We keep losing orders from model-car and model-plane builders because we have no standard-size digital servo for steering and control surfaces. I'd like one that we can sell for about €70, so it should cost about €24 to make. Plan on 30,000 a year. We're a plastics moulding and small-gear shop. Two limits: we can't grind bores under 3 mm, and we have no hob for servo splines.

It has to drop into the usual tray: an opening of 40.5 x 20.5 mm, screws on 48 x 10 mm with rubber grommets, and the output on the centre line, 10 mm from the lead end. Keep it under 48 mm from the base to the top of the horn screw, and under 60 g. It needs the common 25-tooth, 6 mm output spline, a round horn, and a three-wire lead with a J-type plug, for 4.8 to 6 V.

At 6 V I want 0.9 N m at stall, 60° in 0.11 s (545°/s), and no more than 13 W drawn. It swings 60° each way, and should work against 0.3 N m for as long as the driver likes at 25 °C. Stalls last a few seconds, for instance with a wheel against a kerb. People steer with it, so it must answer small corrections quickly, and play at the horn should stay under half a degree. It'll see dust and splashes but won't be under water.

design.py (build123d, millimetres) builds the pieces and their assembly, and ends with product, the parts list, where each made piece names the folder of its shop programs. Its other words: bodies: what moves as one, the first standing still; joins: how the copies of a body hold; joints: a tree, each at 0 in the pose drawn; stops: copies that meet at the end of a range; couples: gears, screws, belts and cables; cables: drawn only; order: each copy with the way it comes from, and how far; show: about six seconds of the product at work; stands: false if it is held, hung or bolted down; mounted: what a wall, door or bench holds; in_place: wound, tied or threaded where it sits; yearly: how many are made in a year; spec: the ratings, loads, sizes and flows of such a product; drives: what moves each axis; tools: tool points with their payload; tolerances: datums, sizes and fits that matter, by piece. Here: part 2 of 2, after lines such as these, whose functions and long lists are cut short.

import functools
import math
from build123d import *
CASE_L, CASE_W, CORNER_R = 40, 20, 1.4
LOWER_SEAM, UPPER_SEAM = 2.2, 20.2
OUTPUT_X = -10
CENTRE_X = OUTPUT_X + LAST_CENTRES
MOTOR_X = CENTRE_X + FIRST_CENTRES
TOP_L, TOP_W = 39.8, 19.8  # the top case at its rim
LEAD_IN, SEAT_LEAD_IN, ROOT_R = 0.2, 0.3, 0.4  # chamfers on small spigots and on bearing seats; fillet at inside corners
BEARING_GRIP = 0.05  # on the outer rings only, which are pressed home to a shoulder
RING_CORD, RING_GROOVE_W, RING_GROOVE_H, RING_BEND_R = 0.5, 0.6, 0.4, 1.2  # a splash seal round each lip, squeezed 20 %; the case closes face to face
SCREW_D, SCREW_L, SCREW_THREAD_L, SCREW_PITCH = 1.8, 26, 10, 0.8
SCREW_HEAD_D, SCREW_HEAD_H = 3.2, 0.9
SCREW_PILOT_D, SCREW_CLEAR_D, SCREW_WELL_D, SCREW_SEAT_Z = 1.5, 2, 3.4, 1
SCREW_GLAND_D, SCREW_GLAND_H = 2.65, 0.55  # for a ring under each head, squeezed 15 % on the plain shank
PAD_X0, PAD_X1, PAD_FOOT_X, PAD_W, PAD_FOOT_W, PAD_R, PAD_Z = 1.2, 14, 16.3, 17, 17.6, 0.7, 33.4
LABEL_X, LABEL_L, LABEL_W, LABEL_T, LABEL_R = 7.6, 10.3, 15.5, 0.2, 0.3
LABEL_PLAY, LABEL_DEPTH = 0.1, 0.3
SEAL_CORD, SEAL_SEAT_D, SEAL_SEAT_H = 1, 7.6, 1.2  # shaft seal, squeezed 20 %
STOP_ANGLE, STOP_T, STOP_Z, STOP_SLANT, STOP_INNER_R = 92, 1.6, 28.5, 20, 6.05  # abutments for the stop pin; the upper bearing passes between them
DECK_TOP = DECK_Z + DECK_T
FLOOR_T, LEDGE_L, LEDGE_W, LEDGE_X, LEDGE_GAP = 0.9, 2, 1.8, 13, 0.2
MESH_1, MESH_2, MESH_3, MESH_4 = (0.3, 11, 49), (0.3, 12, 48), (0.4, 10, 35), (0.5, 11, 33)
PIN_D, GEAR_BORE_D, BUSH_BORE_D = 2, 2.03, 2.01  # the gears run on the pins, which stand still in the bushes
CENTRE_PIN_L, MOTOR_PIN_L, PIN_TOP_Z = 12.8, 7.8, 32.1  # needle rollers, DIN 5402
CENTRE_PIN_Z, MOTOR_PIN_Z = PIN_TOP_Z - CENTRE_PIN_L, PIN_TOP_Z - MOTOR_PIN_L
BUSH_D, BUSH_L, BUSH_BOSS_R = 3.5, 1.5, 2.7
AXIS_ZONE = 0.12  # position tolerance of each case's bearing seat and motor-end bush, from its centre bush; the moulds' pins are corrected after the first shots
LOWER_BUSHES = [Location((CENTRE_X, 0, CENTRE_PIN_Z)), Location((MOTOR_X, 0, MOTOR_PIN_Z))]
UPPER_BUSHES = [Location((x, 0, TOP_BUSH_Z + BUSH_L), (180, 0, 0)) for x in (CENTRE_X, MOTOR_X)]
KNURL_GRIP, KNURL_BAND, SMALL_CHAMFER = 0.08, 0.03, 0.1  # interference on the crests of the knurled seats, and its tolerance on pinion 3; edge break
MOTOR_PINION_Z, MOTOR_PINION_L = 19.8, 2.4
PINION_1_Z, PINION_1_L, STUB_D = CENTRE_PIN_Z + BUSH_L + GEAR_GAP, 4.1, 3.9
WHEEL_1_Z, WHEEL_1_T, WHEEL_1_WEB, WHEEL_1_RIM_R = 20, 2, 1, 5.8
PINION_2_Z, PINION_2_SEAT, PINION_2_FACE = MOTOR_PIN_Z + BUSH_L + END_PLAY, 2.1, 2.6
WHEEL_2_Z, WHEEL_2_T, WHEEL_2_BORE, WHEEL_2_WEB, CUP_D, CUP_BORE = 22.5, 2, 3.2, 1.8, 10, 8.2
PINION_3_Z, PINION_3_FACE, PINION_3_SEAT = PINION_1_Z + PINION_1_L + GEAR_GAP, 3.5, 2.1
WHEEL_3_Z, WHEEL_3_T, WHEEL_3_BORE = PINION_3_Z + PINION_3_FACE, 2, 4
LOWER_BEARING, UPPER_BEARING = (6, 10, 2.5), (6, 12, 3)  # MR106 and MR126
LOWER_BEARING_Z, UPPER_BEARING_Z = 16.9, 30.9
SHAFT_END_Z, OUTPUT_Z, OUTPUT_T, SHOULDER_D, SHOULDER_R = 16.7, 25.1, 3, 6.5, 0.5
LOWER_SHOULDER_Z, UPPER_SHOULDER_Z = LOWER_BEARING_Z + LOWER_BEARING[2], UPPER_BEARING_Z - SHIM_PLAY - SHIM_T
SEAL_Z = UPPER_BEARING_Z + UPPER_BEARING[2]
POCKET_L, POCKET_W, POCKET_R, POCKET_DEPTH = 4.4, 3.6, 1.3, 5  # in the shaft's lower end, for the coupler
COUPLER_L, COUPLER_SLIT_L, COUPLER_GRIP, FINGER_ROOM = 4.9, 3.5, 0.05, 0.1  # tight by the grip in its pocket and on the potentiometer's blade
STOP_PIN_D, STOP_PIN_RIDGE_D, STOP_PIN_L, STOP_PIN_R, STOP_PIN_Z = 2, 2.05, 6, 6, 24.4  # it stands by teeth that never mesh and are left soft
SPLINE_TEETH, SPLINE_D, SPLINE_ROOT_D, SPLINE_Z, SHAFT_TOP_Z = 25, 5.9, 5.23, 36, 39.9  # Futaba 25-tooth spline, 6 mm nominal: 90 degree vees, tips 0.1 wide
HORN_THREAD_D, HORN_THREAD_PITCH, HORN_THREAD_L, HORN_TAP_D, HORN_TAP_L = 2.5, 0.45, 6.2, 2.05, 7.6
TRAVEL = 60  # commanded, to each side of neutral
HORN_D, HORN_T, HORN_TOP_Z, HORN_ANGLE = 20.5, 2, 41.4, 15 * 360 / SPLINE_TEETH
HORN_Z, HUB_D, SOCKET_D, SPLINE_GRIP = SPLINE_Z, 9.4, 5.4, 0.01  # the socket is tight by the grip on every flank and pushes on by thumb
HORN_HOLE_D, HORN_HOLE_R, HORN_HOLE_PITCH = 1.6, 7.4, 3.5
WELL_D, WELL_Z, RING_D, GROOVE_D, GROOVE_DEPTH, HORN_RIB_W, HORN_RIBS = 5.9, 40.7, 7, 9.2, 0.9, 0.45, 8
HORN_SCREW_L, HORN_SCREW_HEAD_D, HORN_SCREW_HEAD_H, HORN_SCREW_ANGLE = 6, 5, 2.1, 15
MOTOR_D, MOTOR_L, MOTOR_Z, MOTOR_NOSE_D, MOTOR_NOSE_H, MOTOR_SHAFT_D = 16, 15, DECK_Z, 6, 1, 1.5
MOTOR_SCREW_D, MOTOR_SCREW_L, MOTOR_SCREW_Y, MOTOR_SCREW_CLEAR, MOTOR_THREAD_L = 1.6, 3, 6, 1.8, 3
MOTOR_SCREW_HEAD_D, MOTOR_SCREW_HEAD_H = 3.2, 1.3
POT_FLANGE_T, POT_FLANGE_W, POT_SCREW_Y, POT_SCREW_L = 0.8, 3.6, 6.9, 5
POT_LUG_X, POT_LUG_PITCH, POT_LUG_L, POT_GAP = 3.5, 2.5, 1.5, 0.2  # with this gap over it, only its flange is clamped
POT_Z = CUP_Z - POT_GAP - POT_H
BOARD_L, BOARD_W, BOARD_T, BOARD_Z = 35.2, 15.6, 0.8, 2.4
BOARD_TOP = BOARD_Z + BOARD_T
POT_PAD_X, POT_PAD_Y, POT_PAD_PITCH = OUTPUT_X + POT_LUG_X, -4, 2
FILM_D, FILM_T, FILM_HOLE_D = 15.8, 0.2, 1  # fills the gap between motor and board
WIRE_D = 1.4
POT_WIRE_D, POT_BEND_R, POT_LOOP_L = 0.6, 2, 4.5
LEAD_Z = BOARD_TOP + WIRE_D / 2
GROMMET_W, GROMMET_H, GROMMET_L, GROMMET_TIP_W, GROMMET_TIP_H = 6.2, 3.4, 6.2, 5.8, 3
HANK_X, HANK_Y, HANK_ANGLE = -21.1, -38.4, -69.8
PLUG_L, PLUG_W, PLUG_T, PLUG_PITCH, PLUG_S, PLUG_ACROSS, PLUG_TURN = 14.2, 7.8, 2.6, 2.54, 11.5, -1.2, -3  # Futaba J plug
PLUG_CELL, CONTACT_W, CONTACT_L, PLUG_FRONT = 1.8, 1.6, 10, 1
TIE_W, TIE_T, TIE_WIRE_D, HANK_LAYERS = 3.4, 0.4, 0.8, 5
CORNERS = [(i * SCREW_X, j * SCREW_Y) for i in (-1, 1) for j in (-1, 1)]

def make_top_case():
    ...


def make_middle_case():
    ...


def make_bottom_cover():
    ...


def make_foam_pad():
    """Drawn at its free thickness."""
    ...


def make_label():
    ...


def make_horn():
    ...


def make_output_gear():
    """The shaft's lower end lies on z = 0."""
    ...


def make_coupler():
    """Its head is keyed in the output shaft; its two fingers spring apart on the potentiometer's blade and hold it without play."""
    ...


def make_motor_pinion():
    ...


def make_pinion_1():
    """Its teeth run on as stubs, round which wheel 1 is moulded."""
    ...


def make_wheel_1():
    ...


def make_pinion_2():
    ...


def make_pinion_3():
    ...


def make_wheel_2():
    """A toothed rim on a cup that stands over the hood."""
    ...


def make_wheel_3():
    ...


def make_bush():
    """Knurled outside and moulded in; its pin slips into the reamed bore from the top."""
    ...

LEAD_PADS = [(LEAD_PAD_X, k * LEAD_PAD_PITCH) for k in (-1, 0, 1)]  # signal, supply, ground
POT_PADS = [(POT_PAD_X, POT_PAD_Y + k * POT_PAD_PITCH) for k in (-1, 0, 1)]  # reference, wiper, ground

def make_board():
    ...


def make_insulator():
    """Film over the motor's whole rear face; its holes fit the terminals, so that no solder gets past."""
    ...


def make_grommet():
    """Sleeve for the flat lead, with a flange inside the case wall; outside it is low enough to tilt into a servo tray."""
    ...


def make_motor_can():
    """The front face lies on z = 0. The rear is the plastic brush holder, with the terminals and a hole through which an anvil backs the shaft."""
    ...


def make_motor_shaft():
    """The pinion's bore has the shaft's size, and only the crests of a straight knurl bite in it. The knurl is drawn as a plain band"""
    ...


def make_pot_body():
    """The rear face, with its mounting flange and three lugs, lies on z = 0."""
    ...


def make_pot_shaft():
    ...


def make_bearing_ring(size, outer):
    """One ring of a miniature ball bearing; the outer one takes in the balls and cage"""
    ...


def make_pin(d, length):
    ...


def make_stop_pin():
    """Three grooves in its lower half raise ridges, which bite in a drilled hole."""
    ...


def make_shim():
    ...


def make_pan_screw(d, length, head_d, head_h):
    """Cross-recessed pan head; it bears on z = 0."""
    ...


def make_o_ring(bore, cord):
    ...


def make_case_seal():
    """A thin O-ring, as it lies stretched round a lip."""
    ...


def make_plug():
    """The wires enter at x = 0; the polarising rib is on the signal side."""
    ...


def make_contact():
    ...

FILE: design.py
def make_tie():
    """A flat twist tie; x runs along the hank. Its turns round the hank are drawn as one band"""
    width, height = 3 * WIRE_D + 0.2, HANK_LAYERS * WIRE_D + 0.2
    knot = Vector(1, -1.4, height + 2 * TIE_T + 0.7)
    with BuildPart() as tie:
        for band, grow in ((TIE_W, TIE_T), (TIE_WIRE_D, TIE_WIRE_D)):
            with BuildSketch(Plane.YZ), Locations((0, TIE_WIRE_D + height / 2)):
                RectangleRounded(width + 2 * grow, height + 2 * grow, WIRE_D / 2 + grow)
                RectangleRounded(width, height, WIRE_D / 2, mode=Mode.SUBTRACT)
            extrude(amount=band / 2, both=True)
        with BuildSketch(Plane(knot + Vector(-1.2, 0.4, -1.2), z_dir=(0.5, -0.4, 0.8))) as strands:
            SlotOverall(TIE_W, 2 * TIE_WIRE_D)
        face = strands.sketch.face()
        add(Solid.extrude_linear_with_rotation(face, face.center(), face.normal_at() * 3.4, 270))
        for bend, end in (((9, -1.8, 11), (19.5, -2.1, 13)), ((8, -3.6, 9.6), (15.5, -8, 9.6))):
            path = Edge.make_three_point_arc(knot + Vector(0, 0, 0.4), bend, end)
            with BuildSketch(Plane(path @ 0, x_dir=(path % 0).cross(Vector(0, 0, 1)), z_dir=path % 0)):
                Rectangle(TIE_W, TIE_T)
                Circle(TIE_WIRE_D / 2)
            sweep(path=path)
    return tie.part


# ---- The lead: three wires side by side, folded into a hank
HANK = Location((HANK_X, HANK_Y, 0), HANK_ANGLE)
PLUG_PLACE = HANK * Location((PLUG_S, PLUG_ACROSS, 0), PLUG_TURN)
LOOP_R, FAR_LOOP_S, NEAR_LOOP_S = 4.3, -24, 22.4


def lead_path(k):
    """Points of wire k (-1 signal, 0 supply, 1 ground), from its pad on the board to its contact in the plug."""
    def hank(s, z, across=0, twist=0):
        a = math.radians(twist)
        return (HANK * Pos(s, across + k * WIRE_D * math.cos(a), z - k * WIRE_D * math.sin(a))).position

    def loop(s, z, radius, way):
        return [hank(s + way * radius * math.sin(a), z - radius * math.cos(a)) for a in (n * math.pi / 4 for n in range(5))]

    def bow(x, y, heading, twist):
        a = math.radians(twist)
        return (Location((x, y, LEAD_Z), heading) * Pos(0, k * WIRE_D * math.cos(a), -k * WIRE_D * math.sin(a))).position

    def layer(n):
        return hank(0, TIE_WIRE_D + 0.1 + (n + 0.5) * WIRE_D)

    near_z, far_z, inner_r = PLUG_T + WIRE_D / 2 + LOOP_R, WIRE_D / 2 + LOOP_R + 0.2, LOOP_R - WIRE_D
    tip = -CASE_L / 2 - GROMMET_L
    points = [Vector(*LEAD_PADS[k + 1], LEAD_Z), *(Vector(x, k * WIRE_D, LEAD_Z) for x in (-BOARD_L / 2, -CASE_L / 2, tip))]
    points += [bow(-30.6, -1.3, 215, 115), bow(-34.5, -7, 248, 90), hank(FAR_LOOP_S, LEAD_Z, -3.2, 90), hank(-14, 4.3, -1.6, 40), layer(2), hank(10, 4.9)]
    points += [*loop(NEAR_LOOP_S, near_z, inner_r, 1), hank(10, 7.6), layer(3), hank(-10, 6.4), *loop(FAR_LOOP_S, far_z, inner_r, -1)[::-1], layer(1), hank(10, 3.4)]
    points += [*loop(NEAR_LOOP_S, near_z, LOOP_R, 1), hank(10, 9), layer(4), hank(-10, 7.8), *loop(FAR_LOOP_S, far_z, LOOP_R, -1)[::-1], layer(0)]
    return points + [(PLUG_PLACE * Pos(x, k * PLUG_PITCH, PLUG_T / 2)).position for x in (0, PLUG_L - PLUG_FRONT - CONTACT_L / 2 - 1)]


def pot_wire(k, finish):
    """Wire k (-1 reference, 0 wiper, 1 ground) lies in a loop, so that the board can be held clear of the case for soldering."""
    lug, pad = Vector(POT_PAD_X, k * POT_LUG_PITCH, POT_Z - POT_LUG_L), Vector(*POT_PADS[k + 1], BOARD_TOP)
    upper, lower = lug + Vector(-POT_BEND_R, 0, -POT_BEND_R), pad + Vector(-POT_BEND_R, 0, POT_BEND_R)
    across, run = lower - upper, Vector(-POT_LOOP_L, 0, 0)
    turn = (upper + lower) / 2 + run - Vector(across.length / 2, 0, 0)
    way = [(lug, DOWNWARD), (upper, [-1, 0, 0]), (upper + run, [-1, 0, 0]), (turn, list(across.normalized())), (lower + run, [1, 0, 0]), (lower, [1, 0, 0]), (pad, DOWNWARD)]
    return {"d": POT_WIRE_D, "finish": finish, "through": [["case", list(point), heading] for point, heading in way]}


def cable(d, finish, points):
    last = len(points) - 1
    ways = [(points[min(n + 1, last)] - p).normalized() if n == 0 else (p - points[n - 1]).normalized() if n == last
            else ((points[n + 1] - p) / (points[n + 1] - p).length ** 2 + (p - points[n - 1]) / (p - points[n - 1]).length ** 2).normalized() for n, p in enumerate(points)]
    return {"d": d, "finish": finish, "through": [["case", list(p), list(way)] for p, way in zip(points, ways)]}


if __name__ == "__main__":
    bush, contact = make_bush(), make_contact()
    case_screw = make_pan_screw(SCREW_D, SCREW_L, SCREW_HEAD_D, SCREW_HEAD_H)
    pot_screw = make_pan_screw(SCREW_D, POT_SCREW_L, SCREW_HEAD_D, SCREW_HEAD_H)
    motor_screw = make_pan_screw(MOTOR_SCREW_D, MOTOR_SCREW_L, MOTOR_SCREW_HEAD_D, MOTOR_SCREW_HEAD_H)
    case_seal, screw_seal = make_case_seal(), make_o_ring(SCREW_D, RING_CORD)
    DOWN = (180, 0, 0)
    assembly = Compound(children=[
        Location((0, 0, 0)) * make_middle_case(),  # Middle case-1
        Location((0, 0, 0)) * make_top_case(),  # Top case-1
        Location((0, 0, 0)) * make_bottom_cover(),  # Bottom cover-1
        Location((LABEL_X, 0, PAD_Z - LABEL_DEPTH)) * make_label(),  # Label-1
        *[Location((x, y, SCREW_SEAT_Z), DOWN) * case_screw for x, y in CORNERS],  # Case screw
        *[Location((0, 0, z - RING_GROOVE_H + RING_CORD / 2)) * case_seal for z in (LOWER_SEAM, UPPER_SEAM)],  # Case seal
        *[Location((x, y, SCREW_SEAT_Z + SCREW_GLAND_H / 2)) * screw_seal for x, y in CORNERS],  # Screw seal
        *[place * bush for place in LOWER_BUSHES + UPPER_BUSHES],  # Bush
        Location((CENTRE_X, 0, CENTRE_PIN_Z)) * make_pin(PIN_D, CENTRE_PIN_L),  # Centre pin-1
        Location((MOTOR_X, 0, MOTOR_PIN_Z)) * make_pin(PIN_D, MOTOR_PIN_L),  # Motor-end pin-1
        Location((MOTOR_X, 0, MOTOR_Z)) * make_motor_can(),  # Motor can-1
        Location((MOTOR_X, 0, MOTOR_Z)) * make_motor_shaft(),  # Motor shaft-1
        *[Location((MOTOR_X, side * MOTOR_SCREW_Y, DECK_TOP)) * motor_screw for side in (-1, 1)],  # Motor screw
        Location((MOTOR_X, 0, MOTOR_PINION_Z)) * make_motor_pinion(),  # Motor pinion-1
        Location((CENTRE_X, 0, WHEEL_1_Z)) * make_wheel_1(),  # Wheel 1-1
        Location((CENTRE_X, 0, PINION_1_Z)) * make_pinion_1(),  # Pinion 1-1
        Location((MOTOR_X, 0, WHEEL_2_Z), 180 / MESH_2[2]) * make_wheel_2(),  # Wheel 2-1
        Location((MOTOR_X, 0, PINION_2_Z + PINION_2_SEAT + PINION_2_FACE), (180, 0, 180 / MESH_3[1])) * make_pinion_2(),  # Pinion 2-1
        Location((CENTRE_X, 0, WHEEL_3_Z)) * make_wheel_3(),  # Wheel 3-1
        Location((CENTRE_X, 0, PINION_3_Z)) * make_pinion_3(),  # Pinion 3-1
        Location((OUTPUT_X, 0, SHAFT_END_Z)) * make_output_gear(),  # Output gear-1
        Location((OUTPUT_X, 0, SHAFT_END_Z + POCKET_DEPTH - COUPLER_L)) * make_coupler(),  # Coupler-1
        Location((OUTPUT_X - STOP_PIN_R, 0, STOP_PIN_Z)) * make_stop_pin(),  # Stop pin-1
        Location((OUTPUT_X, 0, UPPER_SHOULDER_Z)) * make_shim(),  # Shim-1
        Location((OUTPUT_X, 0, LOWER_BEARING_Z)) * make_bearing_ring(LOWER_BEARING, False),  # Lower bearing inner-1
        Location((OUTPUT_X, 0, LOWER_BEARING_Z)) * make_bearing_ring(LOWER_BEARING, True),  # Lower bearing outer-1
        Location((OUTPUT_X, 0, UPPER_BEARING_Z)) * make_bearing_ring(UPPER_BEARING, False),  # Upper bearing inner-1
        Location((OUTPUT_X, 0, UPPER_BEARING_Z)) * make_bearing_ring(UPPER_BEARING, True),  # Upper bearing outer-1
        Location((OUTPUT_X, 0, SEAL_Z + SEAL_SEAT_H - SEAL_CORD / 2)) * make_o_ring(UPPER_BEARING[0], SEAL_CORD),  # Shaft seal-1
        Location((OUTPUT_X, 0, HORN_Z), HORN_ANGLE) * make_horn(),  # Horn-1
        Location((OUTPUT_X, 0, WELL_Z), HORN_SCREW_ANGLE) * make_pan_screw(HORN_THREAD_D, HORN_SCREW_L, HORN_SCREW_HEAD_D, HORN_SCREW_HEAD_H),  # Horn screw-1
        Location((OUTPUT_X, 0, POT_Z)) * make_pot_body(),  # Potentiometer body-1
        Location((OUTPUT_X, 0, POT_Z)) * make_pot_shaft(),  # Potentiometer shaft-1
        *[Location((OUTPUT_X, side * POT_SCREW_Y, POT_Z), DOWN) * pot_screw for side in (-1, 1)],  # Potentiometer screw
        Location((0, 0, BOARD_Z)) * make_board(),  # Board-1
        Location((MOTOR_X, 0, MOTOR_Z - MOTOR_L - FILM_T)) * make_insulator(),  # Insulator-1
        Location((-LEDGE_X, 0, FLOOR_T)) * make_foam_pad(),  # Foam pad-1

        Location((0, 0, 0)) * make_grommet(),  # Grommet-1
        PLUG_PLACE * make_plug(),  # Plug-1
        *[PLUG_PLACE * Pos(PLUG_L - PLUG_FRONT - CONTACT_L, k * PLUG_PITCH, PLUG_T / 2) * contact for k in (-1, 0, 1)],  # Contact
        HANK * make_tie(),  # Twist tie-1
    ])

UP, DOWNWARD = [0, 0, 1], [0, 0, -1]
MOTOR = "coreless motor 16 x 15, shaft 1.5 knurled to 1.58, 6 V, 17100 rpm, 2.6 ohm, stall 7.6 mN m at 2.3 A"
POT = "servo potentiometer 5k linear, 220 deg, blade shaft 3"
MR106, MR126 = "ball bearing MR106, 6 x 10 x 2.5", "ball bearing MR126, 6 x 12 x 3"
J_PLUG = "servo plug, Futaba J type, 3 way, 2.54 mm pitch, 3 A"


def tapping_thread(start, end):
    return [{"male": True, "d": SCREW_D, "pitch": -SCREW_PITCH, "from": [0, 0, -start], "to": [0, 0, -end]}]


HORN_HOLE = list((Location((OUTPUT_X, 0, HORN_TOP_Z), HORN_ANGLE) * Pos(HORN_HOLE_R, 0)).position)
LINK_WAY = list(Vector(0, 1, 0).rotate(Axis.Z, HORN_ANGLE))


def hinge(name, x, z, **more):
    return {"name": name, "type": "hinge", "on": "case", "moves": name, "at": [x, 0, z], "axis": UP, **more}


def gear_axes(bearing, bearing_z, bushes):
    """Tolerances of one case. Every mesh has a gear on the centre pin, so its bush is the datum for the other two axes; the bearing seat is never loose."""
    centre, motor_end = (list((place * Pos(0, 0, BUSH_L / 2)).position) for place in bushes)
    joint_face, output = [0, TOP_W / 2 - LEAD_IN, UPPER_SEAM], [OUTPUT_X, 0, bearing_z + bearing[2] / 2]
    seat = {"at": output, "d": bearing[1] - BEARING_GRIP, "size": [-BEARING_GRIP, BEARING_GRIP], "position": AXIS_ZONE}
    return {"datums": [joint_face, centre, output], "features": [seat, {"at": motor_end, "d": BUSH_D, "position": AXIS_ZONE}]}


product = {
    "name": "Standard-size digital servo with coreless motor",
    "yearly": 30000,
    "pieces": {
        "Middle case": {"folder": "middle_case", "material": "PA6-GF30", "finish": "#38383b plastic"},
        "Top case": {"folder": "top_case", "material": "PA6-GF30", "finish": "#38383b plastic"},
        "Bottom cover": {"folder": "bottom_cover", "material": "PA6-GF30", "finish": "#38383b plastic"},
        "Label": {"folder": "label", "material": "PET", "finish": "#2a2a2e plastic"},
        "Horn": {"folder": "horn", "material": "acetal (POM)", "finish": "#38383b plastic"},
        "Grommet": {"folder": "grommet", "material": "rubber NBR", "finish": "black rubber"},
        "Bush": {"folder": "bush", "material": "phosphor bronze", "finish": "bronze"},
        "Motor pinion": {"folder": "motor_pinion", "material": "brass C360", "finish": "brass"},
        "Wheel 1": {"folder": "wheel_1", "material": "acetal (POM)", "finish": "white plastic"},
        "Pinion 1": {"folder": "pinion_1", "material": "alloy steel 42CrMo4", "finish": "steel"},
        "Wheel 2": {"folder": "wheel_2", "material": "brass C360", "finish": "brass"},
        "Pinion 2": {"folder": "pinion_2", "material": "case-hardening steel 16MnCr5", "finish": "steel"},
        "Wheel 3": {"folder": "wheel_3", "material": "alloy steel 42CrMo4", "finish": "steel"},
        "Pinion 3": {"folder": "pinion_3", "material": "case-hardening steel 16MnCr5", "finish": "steel"},
        "Output gear": {"folder": "output_gear", "material": "alloy steel 42CrMo4", "finish": "blackened steel",
                        "threads": [{"male": False, "d": HORN_THREAD_D, "pitch": HORN_THREAD_PITCH, "from": [0, 0, SHAFT_TOP_Z - SHAFT_END_Z], "to": [0, 0, SHAFT_TOP_Z - SHAFT_END_Z - HORN_THREAD_L]}]},
        "Coupler": {"folder": "coupler", "material": "acetal (POM)", "finish": "white plastic"},
        "Foam pad": {"folder": "foam_pad", "material": "foam", "finish": "black foam"},
        "Board": {"folder": "board", "material": "FR4", "finish": "green plastic"},
        "Insulator": {"folder": "insulator", "material": "PET", "finish": "white plastic"},
        # The can's mass takes in the magnet, brushes and winding
        "Motor can": {"bought": MOTOR, "material": "steel, nickel plated", "finish": "nickel", "grams": 14.5,
                      "threads": [{"male": False, "d": MOTOR_SCREW_D, "pitch": 0.35, "from": [0, side * MOTOR_SCREW_Y, 0], "to": [0, side * MOTOR_SCREW_Y, -MOTOR_THREAD_L]} for side in (-1, 1)]},
        "Motor shaft": {"bought": MOTOR, "material": "stainless steel", "finish": "steel", "grams": 0.25},
        "Potentiometer body": {"bought": POT, "material": "PBT", "finish": "#1f5a46 plastic", "grams": 1.3},
        "Potentiometer shaft": {"bought": POT, "material": "brass", "finish": "brass", "grams": 0.4},
        "Lower bearing inner": {"bought": MR106, "material": "bearing steel", "finish": "steel", "grams": 0.2},
        "Lower bearing outer": {"bought": MR106, "material": "bearing steel", "finish": "steel", "grams": 0.4},
        "Upper bearing inner": {"bought": MR126, "material": "bearing steel", "finish": "steel", "grams": 0.4},
        "Upper bearing outer": {"bought": MR126, "material": "bearing steel", "finish": "steel", "grams": 0.85},
        "Centre pin": {"bought": "hardened needle roller 2 x 12.8, DIN 5402", "material": "bearing steel", "finish": "steel", "grams": 0.31},
        "Motor-end pin": {"bought": "hardened needle roller 2 x 7.8, DIN 5402", "material": "bearing steel", "finish": "steel", "grams": 0.19},
        "Stop pin": {"bought": "grooved pin 2 x 6, half-length grooves, hardened alloy steel, DIN 1472", "material": "alloy steel", "finish": "steel", "grams": 0.15},
        "Shim": {"bought": "precision shim ring 6 x 7 x 0.2", "material": "stainless steel", "finish": "steel", "grams": 0.02},
        "Shaft seal": {"bought": "ORING 6x1", "material": "rubber NBR", "finish": "black rubber"},
        "Case seal": {"bought": "thin O-ring, cord 0.5, bore 34, NBR 50 Shore A", "material": "rubber NBR", "finish": "black rubber", "grams": 0.03},
        "Screw seal": {"bought": "ORING 1.8x0.5", "material": "rubber NBR", "finish": "black rubber"},
        "Case screw": {"bought": "cross-recessed pan head tapping screw for plastics 1.8 x 26, partly threaded", "material": "steel", "finish": "blackened steel", "grams": 0.55,
                       "threads": tapping_thread(SCREW_L - SCREW_THREAD_L, SCREW_L)},
        "Potentiometer screw": {"bought": "cross-recessed pan head tapping screw for plastics 1.8 x 5", "material": "steel", "finish": "zinc steel", "grams": 0.14, "threads": tapping_thread(0, POT_SCREW_L)},
        # Motor screws and horn screw are bought with a polyamide locking patch, DIN 267-28, which is not drawn
        "Motor screw": {"bought": "ISO7045 M1.6x3", "finish": "zinc steel"},
        "Horn screw": {"bought": "ISO7045 M2.5x6", "finish": "blackened steel"},
        "Plug": {"bought": J_PLUG, "material": "PBT", "finish": "#38383b plastic", "grams": 0.25},
        "Contact": {"bought": J_PLUG, "material": "phosphor bronze", "finish": "gold", "grams": 0.07},
        "Twist tie": {"bought": "twist tie, wire in flat plastic, 100 long", "material": "PVC", "finish": "black plastic", "grams": 0.25},
    },
    "bodies": {
        "case": ["Middle case-1"],
        "output": ["Output gear-1", "Coupler-1", "Stop pin-1", "Shim-1", "Lower bearing inner-1", "Upper bearing inner-1", "Horn-1", "Horn screw-1", "Potentiometer shaft-1"],
        "gear 3": ["Pinion 3-1", "Wheel 3-1"],
        "gear 2": ["Pinion 2-1", "Wheel 2-1"],
        "gear 1": ["Pinion 1-1", "Wheel 1-1"],
        "rotor": ["Motor shaft-1", "Motor pinion-1"],
    },
    "joins": [
        ["Middle case-1", "Bush-1", "overmould"], ["Middle case-1", "Bush-2", "overmould"], ["Top case-1", "Bush-3", "overmould"], ["Top case-1", "Bush-4", "overmould"],
        ["Lower bearing outer-1", "Middle case-1", "press"], ["Upper bearing outer-1", "Top case-1", "press"],
        ["Stop pin-1", "Output gear-1", "press"], ["Horn-1", "Output gear-1", "press"], ["Coupler-1", "Output gear-1", "press"],
        ["Motor pinion-1", "Motor shaft-1", "press"], ["Wheel 1-1", "Pinion 1-1", "overmould"], ["Pinion 2-1", "Wheel 2-1", "press"], ["Pinion 3-1", "Wheel 3-1", "press"],
        ["Board-1", "Motor can-1", "solder"], ["Insulator-1", "Motor can-1", "glue"], ["Label-1", "Top case-1", "glue"], ["Foam pad-1", "Bottom cover-1", "glue"],
    ],
    "joints": [
        hinge("output", OUTPUT_X, UPPER_BEARING_Z, range=[-STOP_ANGLE, STOP_ANGLE]),
        hinge("gear 3", CENTRE_X, WHEEL_3_Z),
        hinge("gear 2", MOTOR_X, PINION_2_Z + PINION_2_SEAT),
        hinge("gear 1", CENTRE_X, WHEEL_1_Z + WHEEL_1_T),
        hinge("rotor", MOTOR_X, MOTOR_Z),
    ],
    "stops": [{"joint": "output", "at": side * STOP_ANGLE, "between": ["Stop pin-1", "Top case-1"]} for side in (-1, 1)],
    "couples": [
        {"follows": "gear 3", "drive": "output", "ratio": -MESH_4[2] / MESH_4[1], "between": ["Pinion 3-1", "Output gear-1"]},
        {"follows": "gear 2", "drive": "gear 3", "ratio": -MESH_3[2] / MESH_3[1], "between": ["Pinion 2-1", "Wheel 3-1"]},
        {"follows": "gear 1", "drive": "gear 2", "ratio": -MESH_2[2] / MESH_2[1], "between": ["Pinion 1-1", "Wheel 2-1"]},
        {"follows": "rotor", "drive": "gear 1", "ratio": -MESH_1[2] / MESH_1[1], "between": ["Motor pinion-1", "Wheel 1-1"]},
    ],
    # Through lead and bridge the motor stalls at 2.15 A and 7.1 mN m; x 187 x 70 % gives 0.93 N m, for seconds only.
    # Holding the rated 0.3 N m takes 0.5 A and 0.7 W in the warm winding; running against it takes 0.7 A and 1.7 W. The can gives its heat to the deck, the partition and
    # the board's copper, about 50 K/W from winding to air: at 25 C the winding reaches 60 C and 112 C of its 125. 17100 rpm / 187 gives 60 degrees in 0.11 s.
    "drives": [{"joint": "output", "by": ["Motor can-1", "Motor shaft-1"], "rated": 0.3, "peak": 0.9, "speed": 545, "brake": False}],
    "tools": [{"on": "Horn-1", "at": HORN_HOLE, "payload_kg": 12}],  # servos are rated by stall, here 9.2 kg cm; at a horn hole 4 kg can be held for good. It acts in the horn's plane, not as a weight
    # Supply: 4.8 to 6 V from the receiver, 2.2 A at stall, on the red and black wires (0.33 mm2, plug 3 A) to J1.
    # Logic: 3.3 V, 10 mA, from regulator U2, for controller U1 and the potentiometer.
    # Motor: MOSFET bridge Q1 to Q4 (each over 10 A), on its two terminals soldered into the board at M1. Its current returns through shunt R6 to U1's converter.
    # The bridge coasts with both of U1's outputs low, drives with one high and brakes with both high; no state turns on both sides of a leg.
    # Potentiometer RV1: three wires to the board; the wiper goes to U1's converter. Command pulse: white wire, J1, R5, U1.
    # There is no holding brake and no stop button: taking the supply away frees the output.
    # U1 is programmed through pad TP1. It chops the driving output at 100 kHz; the high side stays on through the short gaps, so the winding's current is smooth.
    # On leaving a drive state it coasts 150 us, while the high side turns off. It brakes before it reverses, so that the current stays under stall,
    # and after 2 s of stall, or its like in current squared x time, cuts back to 0.7 A. The firmware itself is not among the files
    "cables": [
        *(cable(WIRE_D, finish, lead_path(k)) for k, finish in ((-1, "white plastic"), (0, "#d8202c plastic"), (1, "black plastic"))),
        *(pot_wire(k, finish) for k, finish in ((-1, "#d8202c plastic"), (0, "yellow plastic"), (1, "black plastic"))),
    ],
    "order": [
        {"put": ["Middle case-1"]},
        {"put": ["Bush-1", "Bush-2"], "from": UP, "travel": 10},
        {"group": "motor", "steps": [
            {"put": ["Motor can-1", "Motor shaft-1"]},
            {"put": ["Motor pinion-1"], "from": UP, "travel": 5},  # the shaft's rear end stands on an anvil
            {"put": ["Insulator-1"], "from": DOWNWARD, "travel": 5}]},
        {"put": ["@motor"], "from": DOWNWARD, "travel": 25},
        {"put": ["Motor screw-1", "Motor screw-2"], "from": UP, "travel": 12},
        # Each bearing is pressed in by its outer ring
        {"put": ["Lower bearing inner-1", "Lower bearing outer-1"], "from": UP, "travel": 10},
        {"put": ["Potentiometer body-1", "Potentiometer shaft-1"], "from": DOWNWARD, "travel": 30},
        {"put": ["Potentiometer screw-1", "Potentiometer screw-2"], "from": DOWNWARD, "travel": 20},
        {"put": ["Case seal-2"], "from": UP, "travel": 10},
        {"group": "first gear", "steps": [{"put": ["Pinion 1-1"]}, {"put": ["Wheel 1-1"], "from": DOWNWARD, "travel": 5}]},
        {"put": ["@first gear"], "path": [[0, 0, 1], [-2, 0, 0], [0, 0, 10]]},
        {"put": ["Centre pin-1", "Motor-end pin-1"], "from": UP, "travel": 15},
        # With their wheels pressed on, gears 2 and 3 must pass a 2.02 plug gauge; a bore that the quench has drawn is honed back to 2.03
        {"group": "second gear", "steps": [{"put": ["Wheel 2-1"]}, {"put": ["Pinion 2-1"], "from": UP, "travel": 5}]},
        {"put": ["@second gear"], "from": UP, "travel": 12},
        # The potentiometer stands at mid-track as the output gear slides in; all four meshes are greased before the case is closed
        {"group": "output", "steps": [{"put": ["Output gear-1"]}, {"put": ["Stop pin-1", "Coupler-1"], "from": DOWNWARD, "travel": 16}]},
        {"put": ["@output"], "from": UP, "travel": 18},
        {"group": "third gear", "steps": [{"put": ["Wheel 3-1"]}, {"put": ["Pinion 3-1"], "from": DOWNWARD, "travel": 5}]},
        {"put": ["@third gear"], "from": UP, "travel": 18},
        {"put": ["Shim-1"], "from": UP, "travel": 12},
        {"group": "top", "steps": [
            {"put": ["Top case-1"]},
            {"put": ["Bush-3", "Bush-4", "Shaft seal-1"], "from": DOWNWARD, "travel": 16},
            {"put": ["Upper bearing inner-1", "Upper bearing outer-1"], "from": DOWNWARD, "travel": 16}]},
        {"put": ["@top"], "from": UP, "travel": 22},
        # The lead is threaded through the grommet and soldered to the board first; the two then go in on it
        {"put": ["Board-1"], "from": DOWNWARD, "travel": 8},
        {"put": ["Grommet-1"], "from": DOWNWARD, "travel": 8},
        {"group": "cover", "steps": [
            {"put": ["Bottom cover-1"]},
            {"put": ["Case seal-1", "Foam pad-1"], "from": UP, "travel": 6},
            {"put": [f"Screw seal-{n + 1}" for n in range(4)], "from": DOWNWARD, "travel": 6}]},
        {"put": ["@cover"], "from": DOWNWARD, "travel": 8},
        {"put": [f"Case screw-{n + 1}" for n in range(4)], "from": DOWNWARD, "travel": 30},
        {"put": ["Label-1"], "from": UP, "travel": 10},
        {"put": ["Horn-1"], "from": UP, "travel": 8},
        {"put": ["Horn screw-1"], "from": UP, "travel": 10},
        {"put": ["Plug-1", "Contact-1", "Contact-2", "Contact-3"], "from": UP, "travel": 10},
        {"put": ["Twist tie-1"], "in_place": "tied"},
    ],
    "show": [
        {"move": {"output": TRAVEL}, "seconds": 1},
        {"move": {"output": -TRAVEL}, "seconds": 1.6},
        {"move": {"output": TRAVEL / 2}, "seconds": 1.2},
        {"move": {"output": -TRAVEL / 2}, "seconds": 1},
        {"move": {"output": 0}, "seconds": 0.8},
    ],
    "tolerances": {
        "Top case": gear_axes(UPPER_BEARING, UPPER_BEARING_Z, UPPER_BUSHES),
        "Middle case": gear_axes(LOWER_BEARING, LOWER_BEARING_Z, LOWER_BUSHES),
        "Pinion 3": {"features": [{"at": [0, 0, PINION_3_FACE + PINION_3_SEAT / 2], "d": WHEEL_3_BORE + KNURL_GRIP, "size": [-KNURL_BAND, KNURL_BAND]}]},
    },
    "stands": False,
    "mounted": ["Top case-1"],
    "spec": {"grams": 50, "volts": 6, "watts": 13, "loads": [{"joint": "output", "newton_metres": 0.9}, {"on": "Horn-1", "newtons": 122, "way": LINK_WAY, "at": HORN_HOLE}]},
}
